We want a robot vacuum cleaner that maps rooms with a laser scanner, for family homes with hard floors, rugs and pets. Several shop brands will sell it, 50,000 a year in all. It sits between cheap and middling, so cost counts in every part. We have our own moulding and assembly halls and a toolroom, and the usual suppliers nearby for machining, presswork, die casting, extrusion, springs, rubber, foam and electronics, plus catalogue motors and battery packs.

It has to get under furniture with 110 mm of clearance and between chair legs 400 mm apart, and weigh no more than 3.5 kg. It should cross 20 mm door sills, drive at 0.25 m/s or more, and clean for two hours on a 14.4 V pack at an average draw of 32 W. I'd like 4 kPa of suction at full power. It must hold at least 0.35 litre of dust, and people should be able to empty it without turning the robot over. It also wipes floors: leave room for a water container, 0.45 kg when full, which a colleague designs later. Anything that opens must take 12 N at its open edge, because somebody will lean on it.

It charges on the dock we already have, which gives 24 V at 1 A through two contacts 70 mm apart under the robot's nose. The scanner must be laser class 1 and see across a 7 m room. The robot mustn't fall down stairs, push furniture about or wedge itself under a sofa. Hair gets everywhere, so people must be able to clean whatever turns on the floor.

## Design

**What the rooms ask**

Two hours at 32 W is 64 Wh. Eight 18650 cells of 2.6 Ah in 4S2P give 14.4 V × 5.2 Ah = 74.9 Wh and weigh 390 g. Cheaper cells of 2.25 Ah would give 64.8 Wh, enough only while they are new; four cells would last little more than one hour. With 0.45 kg of water the robot weighs about 3.55 kg, or 35 N. Rolling resistance on carpet may be a tenth of that, 3.5 N. The sills set the suspension, and the sofa sets the height.

**What goes where under 110 mm**

The scanner needs a clear view all round, so it stands in a turret above the lid. In the middle of the robot it would block a dust bin that lifts out upward. I put it at the tail, 117 mm behind the centre, where the blower fits beneath it: the blower's driver ends 54 mm above the floor and the scanner's base plate starts at 59. The lid lies at 79 and the turret cap ends at 99.

The bin could be a drawer in the tail. It would then take the floor that the blower and exhaust need, under a scanner motor that hangs down to 46.7 mm. A bin that drops into the middle sits right behind the roller, so the dirt's path is short. Its bay is about 0.66 litre (3,500 mm² of section × 188 mm), enough for the later water container in the bin's place. An air pump and a port in the bay's wall are ready for it. The battery lies across the front, between caster and roller, and balances the tail.

**Wheels that follow a sill**

A wheel fixed in the chassis would reach 11 mm below the belly. With the belly resting on a 20 mm sill, it would hang 9 mm off the floor. So each wheel sits on a trailing arm that drops 27 mm. An extension spring pulls 14 N at 37 mm from the pivot, which presses the tyre down with 14 × 37 / 62 = 8.4 N. I estimate 11 N of weight on each wheel, so on flat floor the arm rests on its upper stop and the body doesn't bob, as long as the mop cloth takes less than 2 × (11 − 8.4) = 5 N off the pair. Its middle lies 222 mm behind the caster's wheel and the axle only 142, so the cloth may bear about 5 × 142 / 222 = 3 N; that has to be measured. The 70 mm wheel is the largest that fits: its housing ends 0.2 mm under the deck.

The arm is also the gear case. A 370-size motor at 5,400 rpm drives through 64.2:1, which gives 84 rpm and 0.31 m/s. I use four stages. Three would need about 4:1 each and a last wheel of 48 teeth, 38 mm across, in a case that is 30 mm wide inside. The motor's 3.5 mN m becomes 0.16 N m at the wheel after losses, or 4.6 N at each tyre: 9 N for the pair against 3.5 N for rolling; the mop cloth's drag comes on top and isn't known yet. The 0.65 N m peak puts 48 N on the last mesh. With 4.9 mm of face, module 0.8 and a form factor of 0.3, that is 41 MPa in the teeth, and 10 MPa in normal running. Acetal and nylon gears alternate, behind a brass pinion. Ball bearings carry the axle in both walls, and left and right drives are the same.

**Dirt and air**

The roller is 42 mm across and 155 long, with rubber blades and bristles. Its housing floats on two pins 40 mm ahead, so it can rise 5 mm over a rug, and a rubber bellows joins it to the bin bay. An 11 mN m motor and a 4.4:1 toothed belt give 45 mN m, or 2.1 N at the blade tips, and 8.6 N at peak. Two bought gearmotors turn the side brushes at 160 rpm with 30 mN m, which is 0.4 N at the bristle tips. The drag of rugs on all three still has to be measured.

The 60 mm impeller turns at 20,000 rpm, a tip speed of 63 m/s. Density times speed squared is 4.7 kPa, and I expect a little over half of that, about 2.6 kPa. For 4 kPa it would have to turn at 24,800 rpm, and its motor would draw 40 W instead of 21. At full power that would cut the run from about 1.9 hours to 1.3, with a stronger motor to pay for; the two hours at 32 W would stand. Impeller and scroll are glass-filled PBT; the rim's own spin loads it with only about 6 MPa.

**Seeing, touching, stopping**

The ranging module is bought, class 1, with 8 m of reach. A small motor and an O-ring turn it at 330 rpm. The cap's three posts, each 5 mm wide, cover about 23° of the circle in all. Each cuts the laser's beam at one angle and the lens's view at another, so about twice that is hidden; the map fills in as the robot moves. Low furniture pushes the cap back 0.8 mm onto a switch.

The bumper moves 4 mm against a stainless leaf, and its flags cut two light beams halfway. The front cliff sensors look down 19 mm ahead of the caster's axle. Stopping from 0.31 m/s in that distance takes 2.5 m/s² with no reaction time, so the software must slow down in unmapped places. Two more look down at the tail, outside the mop cloth and at least 74 mm behind the wheels' axle; without them the robot could back off a stair.

**Making it 50,000 times**

At a minute a shot, one mould makes 50,000 parts in 830 hours, so nearly every plastic part is injection moulded. The body is ABS with walls of mostly 1.6 to 2.8 mm and rounded inside corners. Drafts are mostly 0.6 to 1°, and 3.5° where mould halves shut on each other. The lid ends 150 mm from its pins, just ahead of the bin, and a fixed panel, glued to the deck, covers the front. A lid over the whole top would stand 350 mm high when open, and about 12 N at its edge would tip the robot over; this one stands 225 mm high, and tipping takes 12 × 350 / 225 = 19 N. The lid hinges are glass-filled nylon, because 12 N at the open lid's edge is 1.8 N m. Each hinge takes half, which gives about 35 MPa in its 3 mm neck and 80 N on its stop. A push at one corner could load one hinge with nearly all of it, 70 MPa and 160 N. Axles and caster stem are cold headed, charge pads and bumper leaf stamped, flat seals and foams die cut. Motors, bearings, battery, sensors, filter and screws are bought.

**Wires, assembly and service**

The main board lies over the battery with sockets along its edges, and no lead fits a socket of another voltage. Leads to the tail run between bin bay and wheel housings, with slack at the moving arms. Only the scanner's and the buttons' leads go up to the top shell. One air hose joins the pump to the port.

Assembly starts with the chassis: charge pads, caster, bumper spring, wheel drives, sensors, ducts, blower, board and bin. The finished top goes on with eight screws from below. The bumper slides on from the front and its strip locks it. Roller module, battery and bottom cover follow from below, then brushes and mop.

The user lifts the bin out under the lid, unclips the roller guard, pulls out the caster wheel and undoes one screw for each side brush. The battery is behind six screws. A wheel drive needs the top off, which I accept for a repair, not for hair.

**Against the brief**

- Height: met, 99 mm under 110. Body: met, 346 × 340 mm between legs 400 mm apart; soft bristles sweep 2 mm past each side and further at the front corners.
- Mass: met, 3.1 kg without water. The full container makes it 3.55 kg less the bin it replaces, roughly 0.14 kg with its filter, so about 3.4 against 3.5; to be weighed.
- Speed: met by calculation, 0.31 m/s against 0.25; at 12 V, with the pack nearly empty, about 0.26, to be measured.
- Two hours: met on paper, 74.9 / 32 = 2.34 h with a new pack, and until it has lost 14% of its capacity.
- Suction: missed, about 2.6 kPa against 4, still to be tested.
- Sills: missed for square and steep ones. The bumper strip's underside is 14.2 mm up, so a square 20 mm step trips the bumper, and so does a bevel steeper than about 17° (14.2 mm in the 45 mm from strip to caster). Flatter bevels are to be tested.
- Dust: met, about 0.4 litre against 0.35 (0.55 inside the walls, less 0.13 for filter, channels and lid wells), emptied from above.
- Wiping: a cloth on a clip-on plate under the tail, to be tested. The room for water is there; the container is not designed.
- 12 N on the open lid: to be tested, at a corner too, above all the stops in the top shell. On the bin's own lid it puts 12 N × 188 mm = 2.3 N m on the hook, which must slip off unharmed or be made stronger. Tipping the robot over takes about 19 N.
- Dock: two pads 70 mm apart and a 24 V charger input are in place, contact to be tested.
- Scanner: met by the bought module's rating, class 1 and 8 m against 7.
- Stairs, furniture and sofas: sensors are in place, at the tail too; behaviour to be tested.
- Cleaning out hair: met for roller, side brushes and caster. Missed for the drive wheels, which the user can't take out; they have only labyrinth rings against it.
- Cost: not costed; parts, moulds and assembly must be priced before release.

**Next**

None of these changes is in the model that follows; all of them hold up its release.

1. Sills: raise the bumper strip, the chassis edge behind it and the start of the skids' ramps above 20 mm, and test the climb; flatter things then pass under the bumper.
2. Wheel hair: rework chassis and housings so that each drive comes out from below, and hold its wheel with a screw. The axle's head now locks the wheel on, 1 mm from the gear case, with the hair behind it.
3. Suction: fit a 40 W blower motor for 24,800 rpm, once one is found that fits, with a stronger plug and pack fuse for its 40 / 14.4 = 2.8 A.

design.py (build123d, millimetres) builds the pieces and their assembly, and ends with product, the parts list, where each made piece names the folder of its shop programs. Its other words: bodies: what moves as one, the first standing still; joins: how the copies of a body hold; joints: a tree, each at 0 in the pose drawn; stops: copies that meet at the end of a range; couples: gears, screws, belts and cables; followers: pushed along until they touch; rolls: how it runs on the floor; springs: their two ends; cables: drawn only; order: each copy with the way it comes from, and how far; show: about six seconds of the product at work; along: threaded on before the wire is fixed; bends: pressed aside as the other moves; yearly: how many are made in a year; spec: the ratings, loads, sizes and flows of such a product; drives: what moves each axis; tools: tool points with their payload. Part 1 of 4:

FILE: design.py
"""Round lidar robot vacuum. +x is the tail, -y the robot's left, z = 0 the floor."""
from functools import cache
from math import acos, atan2, cos, degrees, hypot, pi, radians, sin, sqrt, tan

from build123d import *


def polar(r, angle, at=(0, 0)):
    return at[0] + r * cos(radians(angle)), at[1] + r * sin(radians(angle))


def both(*places):
    """Each place on the left and on the right."""
    return [(x, side * y) for x, y in places for side in SIDES]


def swung(point, pivot, angle):
    """An (x, z) point after a turn about +y."""
    dx, dz = point[0] - pivot[0], point[1] - pivot[1]
    return polar(hypot(dx, dz), degrees(atan2(dz, dx)) - angle, pivot)


SIDES = (-1, 1)  # left, right
WALL, THIN = 2.8, 1.8
DRAFT, DEEP_DRAFT, SHUT_OFF = 1, 0.6, 3.5  # SHUT_OFF: the lean of edges along which the halves of a mould shut on each other
COVE, THIN_COVE, ROOT, RUN_OUT = 1, 0.8, 0.6, 0.02  # radii of inside corners: between walls, between thin walls, and at the roots of ribs and bosses
PILOT, CLEAR, BOSS = 2.3, 3.2, 6  # for 2.9 thread-forming screws
SMALL_PILOT, SMALL_CLEAR, SMALL_BOSS = 1.75, 2.5, 4.6  # for 2.2 thread-forming screws
LARGE, SMALL = (BOSS, PILOT), (SMALL_BOSS, SMALL_PILOT)
SEAT_LAND, BORE_LEAD, SHAFT_FLAT, BOND = 2.9, 0.2, 0.25, 0.08  # BOND: play of a glued seat

# Body
R, HEIGHT, RIM_Z, WALL_FOOT, FOOT_BEVEL = 170, 99, 80, 14, 2
RIM_OUT, RIM_IN, GROOVE_R, RIM_CHAMFER, WALL_LEAN = 167.2, 164, 161, 2.3, 0.7
DECK, SKIRT_R, SKIRT_Z, REAR_WALL_X = 76, 164, 24, 7.5
CEILING = DECK - WALL
LID_R, LID_TOP, SEAM_X, SEAM_GAP, NOTCH_R, NOTCH_CORNER = 157.5, 79, 106, 0.6, 50.5, 10
LID_UNDER, LID_CHAMFER = LID_TOP - WALL, 1.6
GROOVE_FADES = 28  # degrees either side of the tail
VENT_Z, VENT_ROW, VENT_H, VENT_STEP, VENT_ARC, VENT_COUNT, VENT_OPEN = 39, 6.2, 2.6, 6.15, 5.4, 13, 3
BUTTON_X, BUTTON_L, BUTTON_W, BUTTON_DOT, BUTTON_KEY = -125, 46, 18, 2.4, 14
TURRET = (117, 0)
CAP_R, CAP_EDGE, CAP_CROWN, CAP_WALL, CAP_HOLE = 37.5, 3.5, 1.5, 2.2, 40
SCAN_Z, SCAN_H, POST_W, POST_ANGLE = 83.5, 8, 5, 60
CAP_TRAVEL, CAP_PRELOAD, CAP_SWITCH_Z = 0.8, 0.4, 71.2  # low furniture pushes the cap back onto a switch, whose spring returns it

# Bumper
BUMPER_X, BUMPER_END, BUMPER_FOOT, BUMPER_TRAVEL = -1.5, 0.5, 16, 4
BUMPER_GATE = (BUMPER_X - R + WALL / 2, 0)
STRIP_R, STRIP_TOP, STRIP_ARC = 174, 21, 70
WINDOW_W, WINDOW_H, WINDOW_Z, PANE_R, PANE_T = 76, 36, 48, 169.6, 1.2
PORT_W, PORT_H, PORT_Z, PORT_ANGLE, PORT_BEVEL = 23, 36, 42.5, 99.8, 2
STRIP_SCREWS = both(*(polar(165, 180 - a, (BUMPER_X, 0)) for a in (10, 35, 65)))
STRIP_PEGS, PEG_D = both(polar(156.5, 133, (BUMPER_X, 0))), 5
SHOES, SHOE_H = [(-159.5, 16, 22), (-20, 159.5, R)], 2.2  # tip x, y0, y1: they slide on the chassis's ledge and carry the bumper
FLAG_Y, FLAG_TIP, FLAG_L, FLAG_Z = 80, -138.5, 11.3, 32  # they cut the beam at half the travel
LEAF_X, LEAF_TOP, LEAF_H, LEAF_T, LEAF_BEND_R = -160.4, 38.5, 8, 0.3, 1.2
LEAF_ROOT, LEAF_ARM, LEAF_TIP, LEAF_ANGLE, LEAF_TIP_ANGLE = 14, 31, 5, 2.5, 40
LEAF_SEAT, LEAF_SCREWS, LEAF_FOOT_W, LEAF_FOOT_END = 40, both((-151, 7.5)), 24, -146

# Chassis
BELLY, BELLY_R, LEDGE, LEDGE_R, SEAT = 11, 142, 16.5, 151, 20
FLOOR_T = 3.2
FLOOR = BELLY + FLOOR_T
WELLS, WELL_TOP = both((-106, 78), (-8, 155.6), (66, 138), (104, 116)), 64
BAY_FRONT, BAY_STEP, BAY_REAR, BAY_Y, BAY_TOP = -14, 15.4, 63.5, 94, CEILING - 0.2
ROLLER_ROOF, ROLLER_LEAD, MOTOR_WAY = 57.2, (-51, 28), (-60.7, -24.9, 91.8)  # the way of each wheel motor's tail: x0, x1, inner y
HOOD_FLARE = 1.5  # the way of the motor's tail is so much wider each side at its foot
SLOPE_UNDER, SLOPE_TOP, SLOPE_BIN, SLOPE_FACET = 48, 51, 54.1, 36  # x + z of the 45 degree faces at the bin's inlet
THROAT, THROAT_W, THROAT_L = -19, 66, 12  # z - x = -2 THROAT on the throat's axis
SPOUT_H, SPOUT_WALL, THROAT_OFF, BELLOWS_T = 2, 1.6, 1, 0.7  # THROAT_OFF: mouth and bay's hole lie so far down the slope from that axis
SUCTION_Y, SUCTION_Z0, SUCTION_Z1, GASKET_T, GASKET_W = 60, 28, 66, 2.5, 3
PACK_X0, PACK_X1, PACK_Y, PACK_ROOF, PACK_SOCKET = -110, -71, 69, 50, (-76, -38.4)
TIES = [(65.5, 96, 65.5, 133), (70.5, 136.5, 100, 119), (-111, 46, -136, 46)]  # ribs between bay, wells and battery pocket: x0, y0, x1, y1
CABLE_RESTS, REST_Z = both((-8, 99.6), (44, 99.6)), 59  # ribs that carry the leads between bin bay and wheel housings
COVER_SCREWS = both((-117, 52), (-84, 76), (-57, 101))
PAD_AT, PAD_L, PAD_W, PAD_T, PAD_TAB, PAD_LEG, PAD_HOLE, PAD_HOLE_DROP = both((-126, 35)), 20, 15, 0.5, 6, 7, 1.6, 2.2
CLIFFS, CLIFF_EAR = [(155, 164), (155, 196), (148, 123), (148, 237), (155, 40), (155, 304)], 9  # radius and angle; the front pair looks down 19 ahead of the caster, the last pair outside the mop cloth
BUMP_SENSORS, BUMP_SENSOR_Z = both((-125, FLAG_Y)), 28
WALL_SENSORS, WALL_SENSOR_Z = both((-44, 154)), 30
BUMP_PEG, WALL_PEG, SENSOR_PEG, SENSOR_PEG_H, SENSOR_POST = (-6, 0), (18, 0), 2, 2, 3.4  # a peg beside its screw keeps each of these sensors from turning
BIN_SENSOR, BIN_MAGNET, BIN_GATE = (78.5, -84), (57.7, -84, FLOOR + 5.1), (36, 0)
DRAIN_D = 7  # under the bin's gate mark; it drains the bay
SPEAKER, SPEAKER_EARS = (82, 102), 17
PUMP, PUMP_EARS, PUMP_W, PUMP_H, PUMP_TUBE, PORT_ELBOW = (97, -38), 17, 21, 12, (-78, 68), 5.5
MOP_HOOKS = [(73, -74, -90), (73, 74, 90), (122, 0, 0)]  # x, y and the way that the barb faces
MOP_CATCH, MOP_X, MOP_R, MOP_Z, MOP_SQUEEZE, DRIP_HOLES = 19, 52, 148, 4, 1, both((58, 82))
TAPES, TAPE, TAPE_T = both((64, 38), (104, 50)), (16, 60), 0.6
MOP_HOOK_W, MOP_WINDOW, MOP_RAMP = 11, (1.3, 3.2), [(1.3, MOP_CATCH - 0.15), (2.3, MOP_CATCH + 0.85)]

# Boards
BOARD_T, MAIN_Z, KEY_BOARD_Z, KEY_H, KEY_TRAVEL, KEY_PLAY = 1.6, 59.5, 66, 4.3, 0.5, 0.2  # the battery's plug hangs under the main board, and its wires bend above the pack
MAIN_REAR, MAIN_HALF, MAIN_FRONT = -68, 68, -150
MAIN_OUTLINE = [(MAIN_REAR, -MAIN_HALF), (MAIN_REAR, MAIN_HALF), (-136, MAIN_HALF), (MAIN_FRONT, 40), (MAIN_FRONT, -40), (-136, -MAIN_HALF)]
REAR_SOCKETS = {"left wheel": -52.8, "left lift": -28.2, "pump": -20.8, "bin": -12.8, "lidar motor": -4.8, "lidar": 5.1, "speaker": 13.9, "blower": 22.2, "right lift": 32, "roller": 40.4, "right wheel": 52.8}
SIDE_SOCKETS = {"wall": -74.5, "brush": -83, "side cliff": -92, "bumper": -118, "front cliff": -128}
KEYS_PLUG_Y = 29  # clear of the panel's flange
KEYS_SOCKET, EYE_SOCKET, CHARGE_SOCKET = (-104, 23.5), (-142, 31), (-118, -27)
TAIL_SOCKET = (-86, 24)  # one on each side, for the cliff sensors at the tail
MAIN_SCREWS, MAIN_PROPS = both((-128, 17), (-104, 54)), both((-80, 17), (-80, 48))
KEY_BOARD, KEY_SCREWS = (24, 72), both((BUTTON_X, 31))
EYE_BOARD_X, EYE_BOARD_Z, EYE_BOARD = -155.4, 44, (62, 20)
EYE_ROW, EYE_RECEIVER, EYE_EMITTER = -4, 11.5, 23  # on the board: the height of the row, and the places either side of the middle
EYE_HOOD, EYE_HOOD_WALL = (9, 7.8), 1.2  # over receivers and emitters: it just clears the pane of the pushed-in bumper

# Lid hinge and catch
HINGE, HINGE_Y, HINGE_W, HINGE_PIN, LID_OPENS = (TURRET[0], 73), 75, 18, 4, 92
HINGE_PAD, HINGE_FOOT, HINGE_SCREWS, NECK_R = 72, 3.6, (86, 95.5), (12.6, 15.8)
TAIL, TAIL_R, TAIL_W, TAIL_STOP = 11, 2.5, 26, 3.4  # the tail meets its tray's front wall when the lid is open
PANEL_SCREWS, PANEL_SEAT, CATCH, CATCH_SEAT = both((140, 55), (116, 100)), 71, (-24, 0), 72.1
LID_FRONT = HINGE[0] - 150  # a lid over the whole top would let 12 N at its open edge tip the robot over

# Wheel drives
WHEEL_D, WHEEL_W, HUB_R, TREADS = 70, 18, 29.5, 20
AXLE, CASE_Y, ARM_TILT, ARM_DROP = (12, WHEEL_D / 2), 128, 8, 25
PINION_TEETH, SHIFT = 12, 0.3
STAGES = [(0.5, 32), (0.6, 34), (0.7, 36), (0.8, 34)]  # module and wheel teeth: 64.2 to 1
GEAR_X = [sum(m * (PINION_TEETH + z) / 2 for m, z in STAGES[:k]) for k in range(5)]
ARM = GEAR_X[-1]
CASE_NOSE, CASE_TAIL, CASE_H, EAR, EAR_D, ROD_D, ROD_L = 13.5, 17, 13.2, 19, 8.4, 4, 26
EAR_BORE, LUG_BORE, ARM_PLAY = ROD_D + 0.03, ROD_D + 0.1, 0.2  # the ears are reamed; the rod is a slip fit in the lugs
CASE_SCREWS, MOTOR_SCREWS = both((14, 11.4), (50.5, 14)), both((0, 8.5))
SPRING_EYE, SPRING_EYE_D, SPRING_HOOK_X, SPRING_D, SPRING_WIRE = (10, 20), 6.8, 42, 7.5, 0.8
AXLE_HEAD, AXLE_AF, AXLE_STEPS = (-13, -10), 9, [(6, THIN), (5, CASE_H), (4, CASE_H + 4)]
MOTOR_AT = polar(ARM, 180 - ARM_TILT, AXLE)
PIVOT, HORN = polar(EAR, -90 - ARM_TILT, MOTOR_AT), polar(EAR, 90 - ARM_TILT, MOTOR_AT)
EYE_AT = polar(SPRING_EYE[1], 90 - ARM_TILT, polar(SPRING_EYE[0], -ARM_TILT, MOTOR_AT))
SPRING_Y, SPRING_X = CASE_Y + CASE_H + THIN / 2, EYE_AT[0] + SPRING_EYE_D / 2
ARCH, ARCH_ROOF = (-62.5, 50, 106.5, 147.5), 56.5  # the wheel housing's room: x0, x1, y0, y1
ROD_Y = ARCH[3] - 0.3 - ROD_L  # the rod lies between the floor of its bore and the housing's wall
LUG_SPANS, LUG_FOOT = [(ROD_Y - 1.5, CASE_Y - ARM_PLAY), (CASE_Y + CASE_H + ARM_PLAY, ROD_Y + ROD_L)], SEAT - 3.2
ARCH_SCREWS = [(-69, 109), (56.5, 112), (56.5, 128)]
FINGER, FINGER_R = 8, 1.6  # on the arm's horn; it presses the lift switch in the last 2 mm of the wheel's drop
FINGER_DOWN = swung(polar(FINGER, 90 - ARM_TILT, HORN), PIVOT, ARM_DROP)
LIFT_HOLES, LIFT_Z, LIFT_H, LIFT_FRONT, LIFT_OUT, LIFT_TRAVEL, LIFT_PRESSED = both((0, 3.25)), ARCH_ROOF + THIN + 2.5, 5.8, -4.9, 2, 1.5, 1.2
LIFT_SWITCH = (FINGER_DOWN[0] + FINGER_R - LIFT_PRESSED + LIFT_OUT - LIFT_FRONT, CASE_Y + 3)

# Caster
CASTER, CASTER_TRAIL, CASTER_D, CASTER_W, FORK_R, CASTER_ROOF = (-136, 0), 6, 24, 16, 21.5, 32
CASTER_PIN, FORK_FOOT, CHEEK_FOOT = 24, 16, 7.5
JAW_T, JAW_SLOT, JAW_BARB, JAW_ROOT, JAW_TIP, PIN_END_PLAY = 1.4, 1, 0.4, FORK_FOOT - 0.2, CHEEK_FOOT + 1.2, 0.35
SKID, SKID_Y = [(-156, LEDGE + 1), (-155.9, 15), (-138, 4.5), (-128, 4.5), (-115.5, BELLY), (-115.5, LEDGE + 1)], (24, 26.6)  # they lift the nose onto a sill
STEM_D, STEM_Z0, STEM_Z1, STEM_CLIP, CLIP_D, CLIP_T, CLIP_GROOVE = 5, 25, 55, 52.1, 4, 0.7, 0.75  # a long guide, so that the dry stem swivels without cocking

# Roller
ROLLER, ROLLER_R, ROLLER_HALF, CORE_R, BLADE_T, BLADE_VEE = (-18, 20), 21, 77.5, 12, 2, 5  # the floor bends the tips by 1
FLOAT_AT, FLOAT_PIN, FLOAT, FLOAT_SINKS = (-58, 17), 7, 7, 2  # the head rides on the floor, and can rise or sink so many degrees
TUNNEL_Y, TUNNEL_FOOT, GUARD_RIB, LATCHES, LATCH_W = 82, 6, 27, {-1: 40, 1: 62}, 12  # y of the front and the rear latches: the guard fits one way only
GUARD_NOSE, NOSE_Y = (-54.5, 9.8), 78.5  # the tip of the guard's ramp, above the bottom cover's face
DOG, DOG_PLAY, DOG_LAND, STUB, STUB_END, END_FLOAT = 12, 0.24, 2.4, 4.3, ROLLER_HALF - 7, 0.4
ROLLER_MOTOR, BELT_PITCH, BELT_TEETH, BELT_Y, BELT_W = polar(39.5, 146.3, ROLLER), 2, (10, 44), 84.5, 4
BELT_SCREWS = [(-31.5, 49.5), (-46, 17.5), (-1, 31)]

# Side brushes
BRUSHES, BRUSH_R, BRUSH_EARS, BRUSH_EAR_Z, BRUSH_SQUARE = both((-98, 100)), 72, 19, 26, 4  # two arms, whose tips sweep just past the body's side; at rest they lie under it

# Blower and ducts
BLOWER, SCROLL_Z, SCROLL_ROOF, SCROLL_WALL = (112.5, 45), 28, 43, 2
IMPELLER_D, EYE_D, VANES, VOLUTE, OUTLET = 60, 26, 9, (39, 37, 35, 33), (21, 40, -48)
BLOWER_EARS = [polar(45, 60), polar(44, 125), polar(41, 235)]
DUCT_TOP, DUCT_SCREWS, DUCT_EARS = SCROLL_Z - 2, [(84, -12), (103, 15.5), (103, 74.5)], [(-8, 0), (0, 6), (0, -6)]
PLENUM_REAR, PLENUM_DEEP, CHANNEL_HALF, CHANNEL_END = 72.4, 77, 23, 106
EXHAUST_R, EXHAUST_ARC, EXHAUST_ROOF = (128, 166.6), 42, 53
EXHAUST_SCREWS = [polar(123, -8), polar(123, -38)]

# Lidar
LIDAR_Z, LIDAR_LUG, LIDAR_SCREWS = 59, 67, [polar(44, a) for a in (45, 135, 225, 315)]
CAP_SWITCH = (TURRET[0] + CAP_R + 0.25 - CAP_PRELOAD + LIFT_OUT - LIFT_FRONT, 0)
LIDAR_MOTOR, LIDAR_BELT_Z, CORD, TABLE_R, TABLE_TOP = polar(48, -110), 64.6, 1.5, 29.25, 68.5
PULLEY_ROOT, PULLEY_D, PULLEY_H, PULLEY_GROOVE, PULLEY_BORE = 8.5, 11, 3.6, 2, 2.03
HOOD_R, HOOD_TOP, HEAD_SCREWS, MODULE_Z, LENSES, LIDAR_LOOKS = 34, 94, both((-8, 20)), 72, 11, 35

# Bin
BIN_WALL, BIN_TOP, BIN_Y, FILTER = 2, 73.8, BAY_Y + 0.3, (49, 58, 65, 23, 71)  # filter: x0, x1, half width, z0, z1
BIN_PLAY, WEDGE_Y = 1.1, 70  # wedges take up the play at the end of the bin's way down, and only then squeeze its gasket


# ---------------------------------------------------------------- outlines and features

def rect(x0, x1, y0, y1, r=0):
    with BuildSketch() as outline:
        with Locations(((x0 + x1) / 2, (y0 + y1) / 2)):
            RectangleRounded(abs(x1 - x0), abs(y1 - y0), r) if r else Rectangle(abs(x1 - x0), abs(y1 - y0))
    return outline.sketch


def rects(places, length, width, r=0):
    return Sketch([rect(x - length / 2, x + length / 2, y - width / 2, y + width / 2, r).face() for x, y in places])


def discs(places, d):
    return Sketch([Face(Wire.make_circle(d / 2, Plane(origin=(*at, 0)))) for at in places])


def disc(d, at=(0, 0)):
    return discs([at], d)


def poly(*points, r=0):
    turn = sum(a[0] * b[1] - b[0] * a[1] for a, b in zip(points, points[1:] + points[:1]))
    with BuildSketch() as outline:
        Polygon(*(points if turn > 0 else points[::-1]), align=None)
        if r:
            fillet(outline.vertices(), r)
    return outline.sketch


def link(a, ra, b, rb=None):
    """Two circles and their outer tangents."""
    rb = rb or ra
    way, spread = degrees(atan2(b[1] - a[1], b[0] - a[0])), degrees(acos((ra - rb) / hypot(b[0] - a[0], b[1] - a[1])))
    with BuildSketch() as outline:
        with BuildLine():
            ThreePointArc(polar(ra, way + spread, a), polar(ra, way + 180, a), polar(ra, way - spread, a))
            Line(polar(ra, way - spread, a), polar(rb, way - spread, b))
            ThreePointArc(polar(rb, way - spread, b), polar(rb, way, b), polar(rb, way + spread, b))
            Line(polar(rb, way + spread, b), polar(ra, way + spread, a))
        make_face()
    return outline.sketch


def pill(length, width, at=(0, 0), angle=0):
    return link(polar((length - width) / 2, angle + 180, at), width / 2, polar((length - width) / 2, angle, at))


def sector(r0, r1, a0, a1, at=(0, 0)):
    with BuildSketch() as outline:
        with BuildLine():
            for r in (r0, r1):
                ThreePointArc(*(polar(r, a, at) for a in (a0, (a0 + a1) / 2, a1)))
            for a in (a0, a1):
                Line(polar(r0, a, at), polar(r1, a, at))
        make_face()
    return outline.sketch


def gear_outline(module, teeth, shift, phase=0):
    """20 degree involute teeth, each thinned by 0.1 module."""
    pitch, pressure = module * teeth / 2, radians(20)
    base, tip, root = pitch * cos(pressure), pitch + module * (1 + shift), pitch - module * (1.25 - shift)
    involute = lambda r: tan(acos(min(base / r, 1))) - acos(min(base / r, 1))
    half = lambda r: degrees((pi / 2 + 2 * shift * tan(pressure) - 0.1) / teeth + involute(pitch) - involute(r))
    radii = (max(base, root), (max(base, root) + tip) / 2, tip)
    edges = []
    for k in range(teeth):
        a, b = (k + phase) * 360 / teeth, (k + phase + 1) * 360 / teeth
        edges += [Edge.make_three_point_arc(*(polar(r, a + way * half(r)) for r in radii)) for way in SIDES]
        edges += [Edge.make_line(polar(tip, a - half(tip)), polar(tip, a + half(tip))), Edge.make_line(polar(root, a + half(root)), polar(root, b - half(root)))]
        if base > root:
            edges += [Edge.make_line(polar(root, a + way * half(root)), polar(base, a + way * half(root))) for way in SIDES]
    return Sketch([Face(Wire.combine(edges)[0])])


def prisms(outline, z0, z1, angle=0, on=Plane.XY):
    """The outline from z0 to z1, drafted so that it narrows toward z1."""
    solids = []
    for face in outline.faces():
        solid = Solid.extrude(Pos(0, 0, z0) * face, (0, 0, z1 - z0))
        if angle:
            walls = [f for f in solid.faces() if abs(f.normal_at().Z) < 0.01]
            solid = solid.draft(walls, Plane(origin=(0, 0, z0), z_dir=(0, 0, z1 - z0)), angle)
        solids.append(on.location * solid)
    return solids


def pad(outline, z0, z1, angle=0, on=Plane.XY):
    add(prisms(outline, z0, z1, angle, on))


def pocket(outline, z0, z1, angle=0, on=Plane.XY):
    add(prisms(outline, z0, z1, angle, on), mode=Mode.SUBTRACT)


def wedge_block(x0, x1, y0, y1, z0, z1, lean_x, lean_y):
    """A block that narrows toward z1, by one angle across x and by another across y."""
    return prisms(rect(x0, x1, -2 * R, 2 * R), z0, z1, lean_x)[0] & prisms(rect(-2 * R, 2 * R, y0, y1), z0, z1, lean_y)[0]


def features(*groups, mode=Mode.ADD):
    """Several features in one step."""
    add([solid for group in groups for solid in group], mode=mode)


def corners(shape, z=None, hollow=True):
    """The sharp edges that lie in a shape's hollows, or those that stand out; with z, only those on that level."""
    sides = {}
    for face in shape.faces():
        for edge in face.edges():
            if z is None or all(abs((edge @ t).Z - z) < 0.001 for t in (0, 0.5, 1)):
                sides.setdefault(edge, []).append((face.normal_at(edge @ 0.5), edge % 0.5))
    turn = lambda one, other: one[0].cross(one[1]).dot(other[0]) * (1 if hollow else -1)
    return ShapeList(edge for edge, pair in sides.items() if len(pair) == 2 and turn(*pair) > 0.5)


def rounded(solids, z, r):
    """Blocks or rooms with the edges of their end at z rounded."""
    return [solid.fillet(r, corners(solid, z, False)) for solid in solids]


def coved(solid, z, r=COVE):
    """With a fillet in its inside corners on the level z."""
    return solid.fillet(r, corners(solid, z))


def smoothed(solid, mouth, r):
    """A block or room with all its edges rounded, but for those of its open end at the level of mouth."""
    return solid.fillet(r, corners(solid, hollow=False) - corners(solid, mouth, False))


def rooted(solids, z, r=ROOT):
    """Walls, ribs or bosses that rise out of a floor at z, each with a fillet at its root that runs out just inside that floor."""
    def with_foot(solid):
        sole = solid.faces().sort_by(Axis.Z)[0]
        return coved(solid + Solid.extrude(Face(sole.outer_wire().offset_2d(r + 0.05)), (0, 0, z - RUN_OUT - sole.center().Z)), z - RUN_OUT, r)
    return [with_foot(solid) for solid in solids]


def bosses(*rows, on=lambda post: [post]):
    """Screw bosses with blind pilot holes; each row is (places, root z, tip z, depth of the hole, (size at the tip, pilot)). on gives each its root."""
    features(*(on(post) for places, root, tip, _, (d, _) in rows for post in prisms(discs(places, d), tip, root, -DEEP_DRAFT)))
    features(*(prisms(discs(places, pilot + 0.08), tip, tip + (depth if root > tip else -depth), DEEP_DRAFT) for places, root, tip, depth, (_, pilot) in rows), mode=Mode.SUBTRACT)


def small_bosses(places, root, tip, depth=6):
    bosses((places, root, tip, depth, SMALL))


def turned(*profile, at=(0, 0), r=0):
    """An (r, z) profile revolved about an upright axis."""
    return Pos(*at) * Solid.revolve(Plane.XZ.location * poly(*profile, r=r).face(), 360, Axis.Z)


def bearing_seat(d, mouth, floor, play=-0.06):
    """A tapered lead-in, then a straight land; about the z axis."""
    land = floor + (SEAT_LAND if mouth > floor else -SEAT_LAND)
    return turned((0, mouth), (d / 2 + 0.3, mouth), ((d + play) / 2, land), ((d + play) / 2, floor), (0, floor))


def countersinks(places, z, head, hole, t):
    """For flat-head screws driven upward through a plate whose underside is z."""
    return [turned((0, z), (head / 2, z), (hole / 2, z + (head - hole) / 2), (hole / 2, z + t), (0, z + t), at=at) for at in places]


def moved(places, by):
    return [(x + by[0], y + by[1]) for x, y in places]


SIDE = Plane(origin=(0, 0, 0), x_dir=(1, 0, 0), z_dir=(0, -1, 0))  # outlines in (x, z); its own z is -y
END = Plane.YZ  # outlines in (y, z); its own z is x
SLOPE = Plane(origin=(THROAT, 0, -THROAT), x_dir=(1, 0, -1), z_dir=(1, 0, 1))  # its own z is the throat's axis
ROOT2 = sqrt(2)


# ---------------------------------------------------------------- shell

def wall_r(z):
    """The side wall's outer radius: it leans in for draft."""
    return R - WALL_LEAN * (z - WALL_FOOT) / (RIM_Z - RIM_CHAMFER - WALL_FOOT)


RIM = [(wall_r(RIM_Z - RIM_CHAMFER), RIM_Z - RIM_CHAMFER), (RIM_OUT, RIM_Z), (RIM_IN, RIM_Z)]


def vent_slots(through):
    """Five staggered rows; the outer three of each row are open, the others blind."""
    slots = []
    for row in range(-2, 3):
        count = VENT_COUNT - row % 2
        for k in range(count):
            if (min(k, count - 1 - k) < VENT_OPEN) == through:
                y0, y1 = (polar(R, (k - (count - 1) / 2) * VENT_STEP + way * VENT_ARC / 2)[1] for way in SIDES)
                slots.append(pill(y1 - y0, VENT_H, ((y0 + y1) / 2, VENT_Z + row * VENT_ROW)).face())
    return Sketch(slots)


def hinge_trays(grow):
    """The rooms in which the goose necks and their tails swing, and the seats of their pins."""
    rooms = []
    for side in SIDES:
        y = side * HINGE_Y
        floor = lambda depth: HINGE[1] - depth - 0.4 - grow
        room = lambda x0, x1, width, depth, r: prisms(rect(x0 - grow, x1 + grow, y - width / 2 - 0.6 - grow, y + width / 2 + 0.6 + grow, r + grow), DECK, floor(depth), DRAFT)
        rooms += rounded(room(HINGE_SCREWS[0] - 5.2, HINGE[0] + 4, HINGE_W, NECK_R[1], 1.5), floor(NECK_R[1]), THIN_COVE + grow)
        rooms += room(HINGE[0] - TAIL_STOP, HINGE[0] + TAIL + TAIL_R + 1, TAIL_W, TAIL + TAIL_R, 0.5)
        if grow:
            rooms += prisms(rects([(HINGE[0], y)], HINGE_PIN + 2 * grow, TAIL_W + 8.6 + 2 * grow, 1), DECK, HINGE[1] - HINGE_PIN / 2 - grow, DRAFT)
        else:
            seat = link(HINGE, HINGE_PIN / 2 + 0.1, (HINGE[0], RIM_Z), HINGE_PIN / 2 + 0.25)
            rooms += prisms(seat, -y - TAIL_W / 2 - 4.3, -y + TAIL_W / 2 + 4.3, on=SIDE)
    return rooms


SKIRT_NOTCHES = [(-165, -140, -41, 41, 68), (-165, -120, -90, 90, 42), (-49, -16, -165, -150, 66), (-49, -16, 150, 165, 66)]  # at their top: x0, x1, y0, y1, z


def skirt_notches():
    """For the sensors and the bumper's spring and flags."""
    return [prisms(rect(*plan), top, WALL_FOOT, -SHUT_OFF)[0] for *plan, top in SKIRT_NOTCHES]


def make_top_shell():
    inner = wall_r(CEILING) - WALL
    with BuildPart() as shell:
        # rear wall with its rim, then the deck and the inner skirt behind the bumper
        wall = turned((R - WALL, WALL_FOOT), (R - 0.6, WALL_FOOT), (wall_r(WALL_FOOT + FOOT_BEVEL), WALL_FOOT + FOOT_BEVEL), *RIM, (GROOVE_R, DECK), (GROOVE_R - 2, DECK),
                      (GROOVE_R - 2, CEILING), (162, CEILING), (165, RIM_Z - WALL), (166.2, RIM_Z - WALL), (inner, RIM_Z - 3.4))
        add(coved(wall, DECK))
        ends = turned((SKIRT_R - 1, SKIRT_Z), (R - 1.4, SKIRT_Z), (R - 2, RIM_Z - 3), (166.5, RIM_Z - 1), (RIM_IN, RIM_Z - 1), (GROOVE_R + 0.6, CEILING), (SKIRT_R - 1.5, CEILING))
        ahead = prisms(rect(-2 * R, REAR_WALL_X + WALL, -2 * R, 2 * R), SKIRT_Z, RIM_Z, -DEEP_DRAFT)[0]
        add(ends & ahead)
        pocket(rect(-2 * R, REAR_WALL_X, -2 * R, 2 * R), WALL_FOOT, RIM_Z + 1, -DEEP_DRAFT)
        skirt = turned((SKIRT_R - THIN, SKIRT_Z), (SKIRT_R, SKIRT_Z), (SKIRT_R - 0.6, DECK - 1.5), (SKIRT_R - 2.1, DECK), (GROOVE_R - 2, DECK), (GROOVE_R - 2, CEILING), (SKIRT_R - THIN - 0.6, CEILING))
        features([coved(skirt, CEILING) & ahead], prisms(disc(2 * GROOVE_R - 2), CEILING, DECK))
        # seats under the deck
        features(hinge_trays(THIN), prisms(discs(PANEL_SCREWS, SMALL_BOSS + 4), DECK, PANEL_SEAT - 1.6, DRAFT), prisms(disc(13, CATCH), DECK, CATCH_SEAT - 1.4, DRAFT),
                 prisms(discs(moved(LIDAR_SCREWS, TURRET), BOSS + 2.2), LIDAR_LUG + 1.85, DECK - 1, -DEEP_DRAFT))  # collars over the cap's lugs
        bosses((WELLS, DECK - 1, WELL_TOP, 9, LARGE), (moved(LIDAR_SCREWS, TURRET), DECK - 1, LIDAR_LUG, 9.6, LARGE), (KEY_SCREWS, DECK - 1, KEY_BOARD_Z + BOARD_T, 6, SMALL),
               (moved(LIFT_HOLES, CAP_SWITCH), DECK - 0.4, CAP_SWITCH_Z, 4.3, SMALL))
        fillet(corners(shell.part, CEILING).filter_by(lambda edge: hypot(edge.center().X, edge.center().Y) < GROOVE_R - 2), ROOT)
        features(hinge_trays(0),
                 prisms(discs(PANEL_SCREWS, SMALL_BOSS + 0.8), DECK, PANEL_SEAT, DRAFT), prisms(discs(PANEL_SCREWS, SMALL_CLEAR), PANEL_SEAT - 2, PANEL_SEAT),
                 prisms(disc(9.6, CATCH), DECK, CATCH_SEAT + 2), prisms(disc(6.1, CATCH), DECK, CATCH_SEAT),
                 skirt_notches(),
                 prisms(rect(BAY_FRONT - 0.3, BAY_REAR + 0.8, -BAY_Y - 0.8, BAY_Y + 0.8, 1), CEILING, DECK),  # bin
                 prisms(disc(2 * CAP_R + 3, TURRET), CEILING, DECK),
                 prisms(pill(BUTTON_L + 0.6, BUTTON_W + 0.6, (BUTTON_X, 0), 90), CEILING, DECK), mode=Mode.SUBTRACT)
        pad(rects(both((EYE_BOARD_X - BOARD_T / 2, EYE_BOARD[0] / 2 - 5)), 5, 1.6), EYE_BOARD_Z + EYE_BOARD[1] + 0.3, CEILING + 0.5, -DRAFT)  # keep the infrared board in its slots
        # exhaust slots
        floor = turned((0, WALL_FOOT), (R - 1, WALL_FOOT), (wall_r(DECK) - 1, DECK), (0, DECK))
        features(prisms(vent_slots(True), 125, R + 1, on=END), [slot - floor for slot in prisms(vent_slots(False), 150, R + 1, on=END)], mode=Mode.SUBTRACT)
    return shell.part


def seam_side(gap):
    """All that lies behind the lid's seam, grown by gap."""
    with BuildSketch() as outline:
        add(rect(SEAM_X - gap, 2 * R, -2 * R, 2 * R))
        add(disc(2 * (NOTCH_R + gap), TURRET))
        fillet([v for v in outline.vertices() if abs(abs(v.Y) - NOTCH_R) < 3], NOTCH_CORNER - gap)
    return outline.sketch


def make_lid():
    feet = [(x, side * HINGE_Y) for x in HINGE_SCREWS for side in SIDES]
    with BuildPart() as lid:
        with BuildSketch(Plane.XY.offset(LID_UNDER)):
            Circle(LID_R)
            add(seam_side(SEAM_GAP / 2), mode=Mode.SUBTRACT)
            add(rect(-2 * R, LID_FRONT, -2 * R, 2 * R), mode=Mode.SUBTRACT)
        extrude(amount=WALL)
        chamfer(lid.edges().group_by(Axis.Z)[-1], 0.4)
        chamfer(lid.faces().sort_by(Axis.Z)[0].outer_wire().edges(), LID_CHAMFER)  # clears the rear panel as it opens
        for side in SIDES:  # the ribs that it rests on
            pad(sector(LID_R - 3.3, LID_R - 2, side * 52, side * 100), LID_UNDER, DECK)
        pad(rect(LID_FRONT + 2, LID_FRONT + 3.3, -140, 140), LID_UNDER, DECK)
        for y in (-HINGE_Y, HINGE_Y):  # ribs that spread each hinge's load
            frame = lambda inset: rect(HINGE_SCREWS[0] - 4 + inset, HINGE_SCREWS[1] + 4 - inset, y - HINGE_W / 2 + 0.2 + inset, y + HINGE_W / 2 - 0.2 - inset, 2 - inset)
            pad(frame(0) - frame(1.4) + rects([(x, y) for x in HINGE_SCREWS], 1.4, HINGE_W - 2) + rects([(sum(HINGE_SCREWS) / 2, y)], 16, 1.4), LID_UNDER, HINGE_PAD, DEEP_DRAFT)
        small_bosses(feet, LID_UNDER, HINGE_PAD, 5.6)
        pad(disc(8.6, CATCH), LID_UNDER, LID_UNDER - 2)
        pocket(disc(6.1, CATCH), LID_UNDER - 2, LID_UNDER)
    return lid.part


def make_front_panel():
    """The fixed top ahead of the lid; its lands are glued to the deck."""
    edge = LID_FRONT - SEAM_GAP
    with BuildPart() as panel:
        with BuildSketch(Plane.XY.offset(LID_UNDER)):
            Circle(LID_R)
            add(rect(edge, 2 * R, -2 * R, 2 * R), mode=Mode.SUBTRACT)
            add(pill(BUTTON_L + 1, BUTTON_W + 1, (BUTTON_X, 0), 90), mode=Mode.SUBTRACT)
        extrude(amount=WALL)
        chamfer(panel.edges().group_by(Axis.Z)[-1], 0.4)
        pad(sector(LID_R - 6, LID_R - 2, 106, 254), LID_UNDER, DECK)
        pad(rect(edge - 6, edge - 2, -140, 140), LID_UNDER, DECK)
    return panel.part


def make_rear_panel():
    seam_end = (SEAM_X, sqrt(LID_R**2 - SEAM_X**2))
    with BuildSketch() as plan:
        with BuildLine():  # the groove round the lid runs out against the rim
            for side in SIDES:
                fade = ThreePointArc((seam_end[0], side * seam_end[1]), polar(LID_R + 2.2, side * 38), polar(RIM_IN, side * GROOVE_FADES))
                Polyline(fade @ 0, (0, side * seam_end[1]), (0, 0))
            ThreePointArc(polar(RIM_IN, -GROOVE_FADES), (RIM_IN, 0), polar(RIM_IN, GROOVE_FADES))
        make_face()
    with BuildPart() as panel:
        pad(seam_side(-SEAM_GAP / 2), LID_UNDER, LID_TOP)
        fillet(panel.edges().group_by(Axis.Z)[-1], 0.6)
        add(prisms(plan.sketch, DECK, RIM_Z), mode=Mode.INTERSECT)
        add(turned((GROOVE_R - 0.15, DECK), (RIM_IN - 0.15, RIM_Z), (R, RIM_Z), (R, DECK)), mode=Mode.SUBTRACT)
        add(turned((0, DECK), (CAP_HOLE - 0.6, DECK), (CAP_HOLE - 0.6, LID_TOP - 0.6), (CAP_HOLE, LID_TOP), (0, LID_TOP), at=TURRET), mode=Mode.SUBTRACT)
        pad(sector(42, 43.2, 40, 320, TURRET), LID_UNDER, DECK)
        small_bosses(PANEL_SCREWS, LID_UNDER, PANEL_SEAT)
        keepers = [(HINGE[0], side * HINGE_Y + way * (TAIL_W / 2 + 2.4)) for side in SIDES for way in SIDES]
        pad(rects(keepers, 3.4, 1.6), LID_UNDER, HINGE[1] + HINGE_PIN / 2 + 0.15)  # hold the hinge pins down
    return panel.part


def hinge_holes(depth):
    """Counterbored holes in the goose neck's foot."""
    places, face = [(x - HINGE[0], 0) for x in HINGE_SCREWS], HINGE[1] - HINGE_PAD
    return prisms(discs(places, SMALL_CLEAR), face, face + 1.6, on=SIDE) + prisms(discs(places, SMALL_BOSS), face + 1.6, face + depth, on=SIDE)


def make_lid_hinge():
    """Goose neck, about its pin's axis."""
    pad_top, spoke = HINGE_PAD - HINGE[1], 273
    stop = TAIL_STOP - (DECK - HINGE[1] + TAIL) * tan(radians(DRAFT)) + HINGE_W / 2 * tan(radians(DEEP_DRAFT))
    tail = LID_OPENS - 180 + degrees(acos((stop - TAIL_R) / TAIL))
    neck = link((0, 0), 2.2, polar(sum(NECK_R) / 2, spoke), 1.5) + sector(*NECK_R, 169.5, spoke) + rect(HINGE_SCREWS[0] - 3.6 - HINGE[0], -13.5, pad_top - HINGE_FOOT, pad_top)
    with BuildPart() as hinge:
        for way in SIDES:
            pad(neck, 0, way * HINGE_W / 2, DEEP_DRAFT)
            pad(link((0, 0), 3, polar(TAIL, tail), TAIL_R), 0, way * TAIL_W / 2, DEEP_DRAFT)
            pad(disc(HINGE_PIN), way * TAIL_W / 2, way * (TAIL_W / 2 + 4), DEEP_DRAFT)
            pocket(link(polar(4, tail), 1, polar(TAIL, tail), 0.9), way * TAIL_W / 2, 0, DEEP_DRAFT)
            pocket(disc(2), way * (TAIL_W / 2 + 4), 0, DEEP_DRAFT)
        add(hinge_holes(HINGE_FOOT + 0.5), mode=Mode.SUBTRACT)
    return hinge.part


def make_button_panel():
    top, under = LID_TOP - 0.2, CEILING - KEY_PLAY
    with BuildPart() as panel:
        pad(pill(BUTTON_L, BUTTON_W, angle=90), under, top, DRAFT)
        fillet(panel.edges().group_by(Axis.Z)[-1], 0.5)
        pad(pill(BUTTON_L + 4, BUTTON_W + 4, angle=90), under - 1, under)  # trapped under the deck
        pocket(pill(BUTTON_L - 3, BUTTON_W - 3, angle=90), under - 1, top - 1.5, DRAFT)
        fillet(corners(panel.part, top - 1.5), THIN_COVE)
        pad(discs(both((0, BUTTON_KEY)), 2.6), top - 1.5, KEY_BOARD_Z + BOARD_T + KEY_H, DRAFT)
        pad(discs([(side * 5.5, 0) for side in SIDES], 2), top - 1.5, KEY_BOARD_Z + BOARD_T + KEY_TRAVEL, DRAFT)  # end its travel
        pocket(disc(BUTTON_DOT), top - 2, top)
    return panel.part


def cap_body(inset):
    """A drum with a slightly crowned top and a rounded edge."""
    r, top = CAP_R - inset, HEIGHT - inset
    with BuildPart() as drum:
        with BuildSketch(Plane.XZ) as section:
            with BuildLine():
                TangentArc((0, top), (r - 0.1, top - CAP_CROWN), tangent=(1, 0))
                Polyline((r - 0.1, top - CAP_CROWN), (r + 0.25, LIDAR_LUG), (0, LIDAR_LUG), (0, top))
            make_face()
            fillet(section.vertices().sort_by_distance((r, top, 0))[0], CAP_EDGE - inset)
        revolve(axis=Axis.Z)
    return drum.part


def scan_windows():
    """Three windows between three posts, by the way that each part of them opens."""
    post_x, skew = CAP_R * cos(radians(POST_ANGLE)), POST_W / 2 * sin(radians(POST_ANGLE))
    window = lambda u0, u1, r=2.5: rect(u0, u1, SCAN_Z - SCAN_H / 2, SCAN_Z + SCAN_H / 2, r)
    sideways = lambda side: [prisms(window(*span), 0, -side * 45, on=SIDE)[0] for span in ((-30, post_x - skew), (post_x + skew, 30))]
    return {"+X": prisms(window(-26.4, 26.4, 0), 0, 45, on=END), "+Y": sideways(1),
            "-X": [prisms(window(side * POST_W / 2, side * 30), 0, -45, on=END)[0] for side in SIDES], "-Y": sideways(-1)}


def make_turret_cap():
    with BuildPart() as cap:
        add(cap_body(0))
        slots = moved(LIDAR_SCREWS, (-CAP_TRAVEL / 2, 0))
        for at in slots:  # lugs that slide on the shell's bosses
            pad(link((at[0] * 0.8, at[1] * 0.8), 5.2, at), LIDAR_LUG, LIDAR_LUG + 1.6)
        add(cap_body(CAP_WALL), mode=Mode.SUBTRACT)
        pocket(Sketch([pill(BOSS + 0.04 + CAP_TRAVEL, BOSS + 0.4, at).face() for at in slots]), LIDAR_LUG, LIDAR_LUG + 1.6)
        for windows in scan_windows().values():
            add(windows, mode=Mode.SUBTRACT)
    return cap.part


# ---------------------------------------------------------------- bumper

def bumper_wall(inside, outside, z0, z1, at=(BUMPER_X, 0)):
    """A band that follows the wall, between two distances from its outer face."""
    return turned((wall_r(z0) + inside, z0), (wall_r(z0) + outside, z0), (wall_r(z1) + outside, z1), (wall_r(z1) + inside, z1), at=at)


def port_plane(side):
    way = polar(1, side * PORT_ANGLE)
    return Plane(origin=(BUMPER_X, 0, PORT_Z), x_dir=(-way[1], way[0], 0), z_dir=(*way, 0))


def make_bumper():
    with BuildPart() as bumper:
        add(turned((wall_r(BUMPER_FOOT) - WALL, BUMPER_FOOT), (wall_r(BUMPER_FOOT), BUMPER_FOOT), *RIM, (GROOVE_R, DECK + 1), (GROOVE_R, DECK + 0.5), (wall_r(DECK) - WALL, DECK + 0.15), at=(BUMPER_X, 0)))
        pocket(rect(BUMPER_END, 2 * R, -2 * R, 2 * R), 0, HEIGHT)
        for side in SIDES:  # bevelled ends
            corner = lambda z, size: Pos(0, 0, z) * poly((BUMPER_END + 1, side * (wall_r(z) - size - 1)), (BUMPER_END + 1, side * (wall_r(z) + 1)), (BUMPER_END - size - 1, side * (wall_r(z) + 1))).wire()
            add(Solid.make_loft([corner(WALL_FOOT, 0.9), corner(RIM_Z, 1.4)], ruled=True), mode=Mode.SUBTRACT)
        # shoes, bosses for the strip's screws and flags for the gap sensors
        room = turned((0, BUMPER_FOOT), (R - 1, BUMPER_FOOT), (R - 1, SKIRT_Z - 1.4), (0, SKIRT_Z - 3.4), at=(BUMPER_X, 0))
        sole, within = LEDGE + FLOOR_T + 0.15, prisms(disc(2 * R - 3, (BUMPER_X, 0)), BUMPER_FOOT, SKIRT_Z)[0]
        add([prisms(rect(side * y0, side * y1, sole, sole + SHOE_H), tip, tip - 40, -DEEP_DRAFT, END)[0] & within for tip, y0, y1 in SHOES for side in SIDES])
        add([prisms(link(at, 2.2, (at[0] - 16, at[1]), 2.5), BUMPER_FOOT, SKIRT_Z)[0] & room for at in STRIP_SCREWS])
        add([prisms(rects([(side * FLAG_Y, FLAG_Z)], 1.4, 5), FLAG_TIP, FLAG_TIP - FLAG_L, -DRAFT, END)[0] for side in SIDES])
        pocket(discs(STRIP_SCREWS, SMALL_PILOT), BUMPER_FOOT, BUMPER_FOOT + 5.4)
        # rebate for the front window
        seat = prisms(disc(2 * (PANE_R - PANE_T), (BUMPER_X, 0)), 0, HEIGHT)[0]
        add(prisms(pill(WINDOW_W + 0.2, WINDOW_H + 0.2, (0, WINDOW_Z)), -150, -180, on=END)[0] - seat, mode=Mode.SUBTRACT)
        pocket(pill(WINDOW_W - 5, WINDOW_H - 5, (0, WINDOW_Z)), -150, -180, on=END)
        # bevelled side ports
        for side in SIDES:
            pocket(rects([(0, 0)], PORT_W + 1, PORT_H + 1, PORT_W / 2 - 1), R, R - 4, degrees(atan2(PORT_BEVEL, WALL)), port_plane(side))
    return bumper.part


def make_bumper_strip():
    centre, under = (BUMPER_X, 0), BUMPER_FOOT - THIN
    with BuildPart() as strip:
        add(turned((GROOVE_R, under), (STRIP_R - 0.1, under), (STRIP_R, under + 0.5), (STRIP_R - 0.1, STRIP_TOP - 0.8), (STRIP_R - 0.9, STRIP_TOP), (R + 0.25, STRIP_TOP), (R + 0.1, BUMPER_FOOT), (GROOVE_R, BUMPER_FOOT), at=centre))
        add(prisms(sector(100, 200, 180 - STRIP_ARC, 180 + STRIP_ARC, centre), under, STRIP_TOP, 3), mode=Mode.INTERSECT)
        for side in SIDES:  # bevelled ends
            pocket(poly(*(polar(r, 180 + side * a, centre) for r, a in ((R + 1, STRIP_ARC + 0.2), (STRIP_R + 1, STRIP_ARC + 0.2), (STRIP_R + 1, STRIP_ARC - 1.4)))), under, STRIP_TOP, -3)
        for side in SIDES:  # shelves under the chassis, with the pegs that guide the bumper
            pad(sector(153, GROOVE_R + 1, 180 + side * 30, 180 + side * 51, centre), under, BUMPER_FOOT)
        pad(discs(STRIP_PEGS, PEG_D), BUMPER_FOOT, LEDGE + FLOOR_T, DEEP_DRAFT)
        pocket(discs(STRIP_PEGS, 2), SEAT, BUMPER_FOOT)
        add(countersinks(STRIP_SCREWS, under, 4, SMALL_CLEAR, THIN), mode=Mode.SUBTRACT)
        pocket(rects([BUMPER_GATE], WALL, 9), BUMPER_FOOT, BUMPER_FOOT - 0.6)  # room for the bumper's gate mark
    return strip.part

def make_front_window():
    with BuildPart() as pane:
        pad(pill(WINDOW_W, WINDOW_H, (0, WINDOW_Z)), -150, -180, on=END)
        add(turned((PANE_R - PANE_T, 0), (PANE_R, 0), (PANE_R, HEIGHT), (PANE_R - PANE_T, HEIGHT), at=(BUMPER_X, 0)), mode=Mode.INTERSECT)
    return pane.part


def make_side_window():
    """About the bumper's axis, facing -x."""
    with BuildPart() as pane:
        pad(rects([(0, PORT_Z)], PORT_W + 2, PORT_H + 1, 8), -150, -180, on=END)
        add(bumper_wall(-WALL - PANE_T - 0.1, -WALL - 0.1, BUMPER_FOOT, DECK, (0, 0)), mode=Mode.INTERSECT)
    return pane.part


def make_bumper_spring():
    """Twin leaf with a foot folded back from its top edge."""
    root = (LEAF_X - LEAF_T / 2, LEAF_ROOT)
    knee = polar(LEAF_ARM, 90 + LEAF_ANGLE, root)
    half = [root, knee, polar(LEAF_TIP, 90 + LEAF_ANGLE - LEAF_TIP_ANGLE, knee)]
    bend = (LEAF_X + LEAF_BEND_R, LEAF_SEAT - LEAF_BEND_R)
    with BuildPart() as spring:
        with BuildSketch(Plane.XY.offset(LEAF_TOP - LEAF_H)):
            with BuildLine():
                FilletPolyline(*[(x, -y) for x, y in half[::-1]], *half, radius=LEAF_BEND_R + LEAF_T / 2)
            trace(line_width=LEAF_T)
        extrude(amount=LEAF_H, dir=(0, 0, 1))
        with BuildSketch(SIDE):
            add(rect(LEAF_X - LEAF_T, LEAF_X, LEAF_TOP, bend[1]))
            add(sector(LEAF_BEND_R, LEAF_BEND_R + LEAF_T, 90, 180, bend))
            add(rect(bend[0], LEAF_FOOT_END, LEAF_SEAT, LEAF_SEAT + LEAF_T))
        extrude(amount=LEAF_FOOT_W / 2, both=True)
        pocket(discs(LEAF_SCREWS, SMALL_CLEAR), LEAF_SEAT, LEAF_SEAT + 1)
    return spring.part


# ---------------------------------------------------------------- chassis

def under_belly():
    """The air below the belly and the ramp that lets it climb."""
    return turned((0, 0), (0, BELLY), (BELLY_R, BELLY), (LEDGE_R, LEDGE), (2 * R, LEDGE), (2 * R, 0))


def bay_section(front, step, rear, slope, floor, top, lean=0.6):
    """The bin bay or the bin seen from the side; step and rear are taken at the floor, front at the top of the slope."""
    return poly((step, floor), (rear, floor), (rear + lean, top), (front - 0.1, top), (front, slope - front), (step - 0.3, slope - step + 0.3))


def bay_block(grow=0):
    """The bin bay from outside."""
    return prisms(rect(BAY_FRONT - THIN - 0.6, BAY_REAR + 2.6 + grow, -BAY_Y - 3.4, BAY_Y + 3.4, 2), BELLY, BAY_TOP, DEEP_DRAFT)


def roller_bay():
    """The room of the floating roller housing: open below, roofed from the battery pocket to the bin bay's slope."""
    step, front = BAY_STEP - 2.4, BAY_FRONT - THIN
    peak = SLOPE_UNDER - front
    section = poly((PACK_X1 + 2.2, 0), (step + 0.1, 0), (step - 0.3, SLOPE_UNDER - step + 0.3), (front, peak), (front - peak + ROLLER_ROOF, ROLLER_ROOF), (PACK_X1 + 7.3, ROLLER_ROOF), (PACK_X1 + 2.8, ROLLER_ROOF - 4.5))
    return smoothed(prisms(section, -100, 100, on=SIDE)[0] & prisms(rect(-100, 100, -BAY_Y, BAY_Y), 0, DECK, DEEP_DRAFT)[0], 0, COVE)


def roller_block():
    """The roller bay from outside."""
    top, rear = ROLLER_ROOF + THIN, BAY_FRONT - 1
    section = poly((PACK_X1, BELLY), (rear, BELLY), (rear, top + 8.1), (rear - 8.1, top), (PACK_X1 + 5.8, top), (PACK_X1 + 0.6, top - 5.2))
    return [prisms(section, -100, 100, on=SIDE)[0] & prisms(rect(-100, 100, -BAY_Y - 2.2, BAY_Y + 2.2), BELLY, DECK, DEEP_DRAFT)[0]]


def rod_bore(side):
    """Through both lugs; the hole in its floor lets the rod be pushed out once the wheel housing is off."""
    return prisms(disc(LUG_BORE, PIVOT), side * ROD_Y, side * 2 * R, on=SIDE)[0] + prisms(disc(2.4, PIVOT), side * LUG_SPANS[0][0], side * (ROD_Y + 1), on=SIDE)[0]


def at_mop_hooks(outline):
    return Sketch([(Pos(x, y) * Rot(0, 0, way) * outline).face() for x, y, way in MOP_HOOKS])


def chassis_rooms():
    """What is open from below: roller bay, battery pocket, caster well, screw wells, seats of the float pins."""
    seat = link(FLOAT_AT, FLOAT_PIN / 2 + 0.1, (FLOAT_AT[0], 0), FLOAT_PIN / 2 + 0.3)
    return [roller_bay(), smoothed(prisms(rect(PACK_X0 - 0.2, PACK_X1 + 0.2, -PACK_Y - COVE / 2, PACK_Y + COVE / 2), BELLY - 1, PACK_ROOF, DEEP_DRAFT)[0], BELLY - 1, COVE),
            *rounded(prisms(disc(2 * FORK_R + 2.2, CASTER), BELLY - 1, CASTER_ROOF, DEEP_DRAFT), CASTER_ROOF, COVE), *prisms(discs(WELLS, 7.5), BELLY - 1, WELL_TOP - 2, DEEP_DRAFT),
            *prisms(seat, -BAY_Y - 3.4, BAY_Y + 3.4, on=SIDE)]


def pivot_lugs():
    """Both bores of each arm's pivot rod stand in the chassis, on feet that reach the kerb."""
    x, z = PIVOT
    foot = rect(ARCH[0] - 1, x + 4.3, LUG_FOOT, SEAT)
    outline = foot + disc(8.4, PIVOT) + poly((x - 7, SEAT), (x + 4.3, SEAT), (x + 4.2, z), (x - 4.2, z))
    shapes = [*((outline, *span) for span in LUG_SPANS), (foot, LUG_SPANS[1][0], ARCH[3] + 2)]
    return [lug for side in SIDES for shape, y0, y1 in shapes for lug in prisms(shape, side * y0, side * y1, on=SIDE)]


CLIFF_EARS = [polar(r - CLIFF_EAR, a) for r, a in CLIFFS]
BRUSH_SCREWS = [(x + way * BRUSH_EARS, y) for x, y in BRUSHES for way in SIDES]
SPEAKER_SCREWS = moved(both((0, SPEAKER_EARS)), SPEAKER)
PUMP_SCREWS = moved([(-PUMP_EARS, 0), (PUMP_EARS, 0)], PUMP)


def motor_windows():
    """In the roller bay's side walls, open at the top: the tails of the wheel motors reach in."""
    top, inner = ROLLER_ROOF + THIN, MOTOR_WAY[2] - 0.1
    return [prisms(rect(MOTOR_WAY[0] + 0.7, MOTOR_WAY[1] - 1.7, side * inner, side * (BAY_Y + 5)), top, SKIRT_Z + 4, SHUT_OFF)[0] for side in SIDES]


def cable_rests():
    """Ribs that flare into the bin bay's side walls."""
    top = REST_Z
    wall = BAY_Y + 3.4 - (top - BELLY) * tan(radians(DEEP_DRAFT)) - RUN_OUT
    with BuildSketch() as plan:
        for x, y in CABLE_RESTS:
            side = 1 if y > 0 else -1
            add(rects([(x, y)], 1.5, 7) + rect(x - 2.2, x + 2.2, side * wall, side * (wall - 1)))
        fillet([v for v in plan.vertices() if abs(abs(v.Y) - wall) < 0.001 and any(abs(v.X - x) < 1 for x, _ in CABLE_RESTS)], 1.2)
    return prisms(plan.sketch, top, BELLY, -DEEP_DRAFT)


def on_floor(solid, r=ROOT):
    """A post or rib with its root fillet on the chassis's floor, or on the ledge round it if it is taller than that fillet."""
    top, centre = solid.bounding_box().max.Z, solid.center()
    on_ledge = hypot(centre.X, centre.Y) > LEDGE_R and top > LEDGE + FLOOR_T + r
    return rooted([solid], LEDGE + FLOOR_T if on_ledge else FLOOR, r)
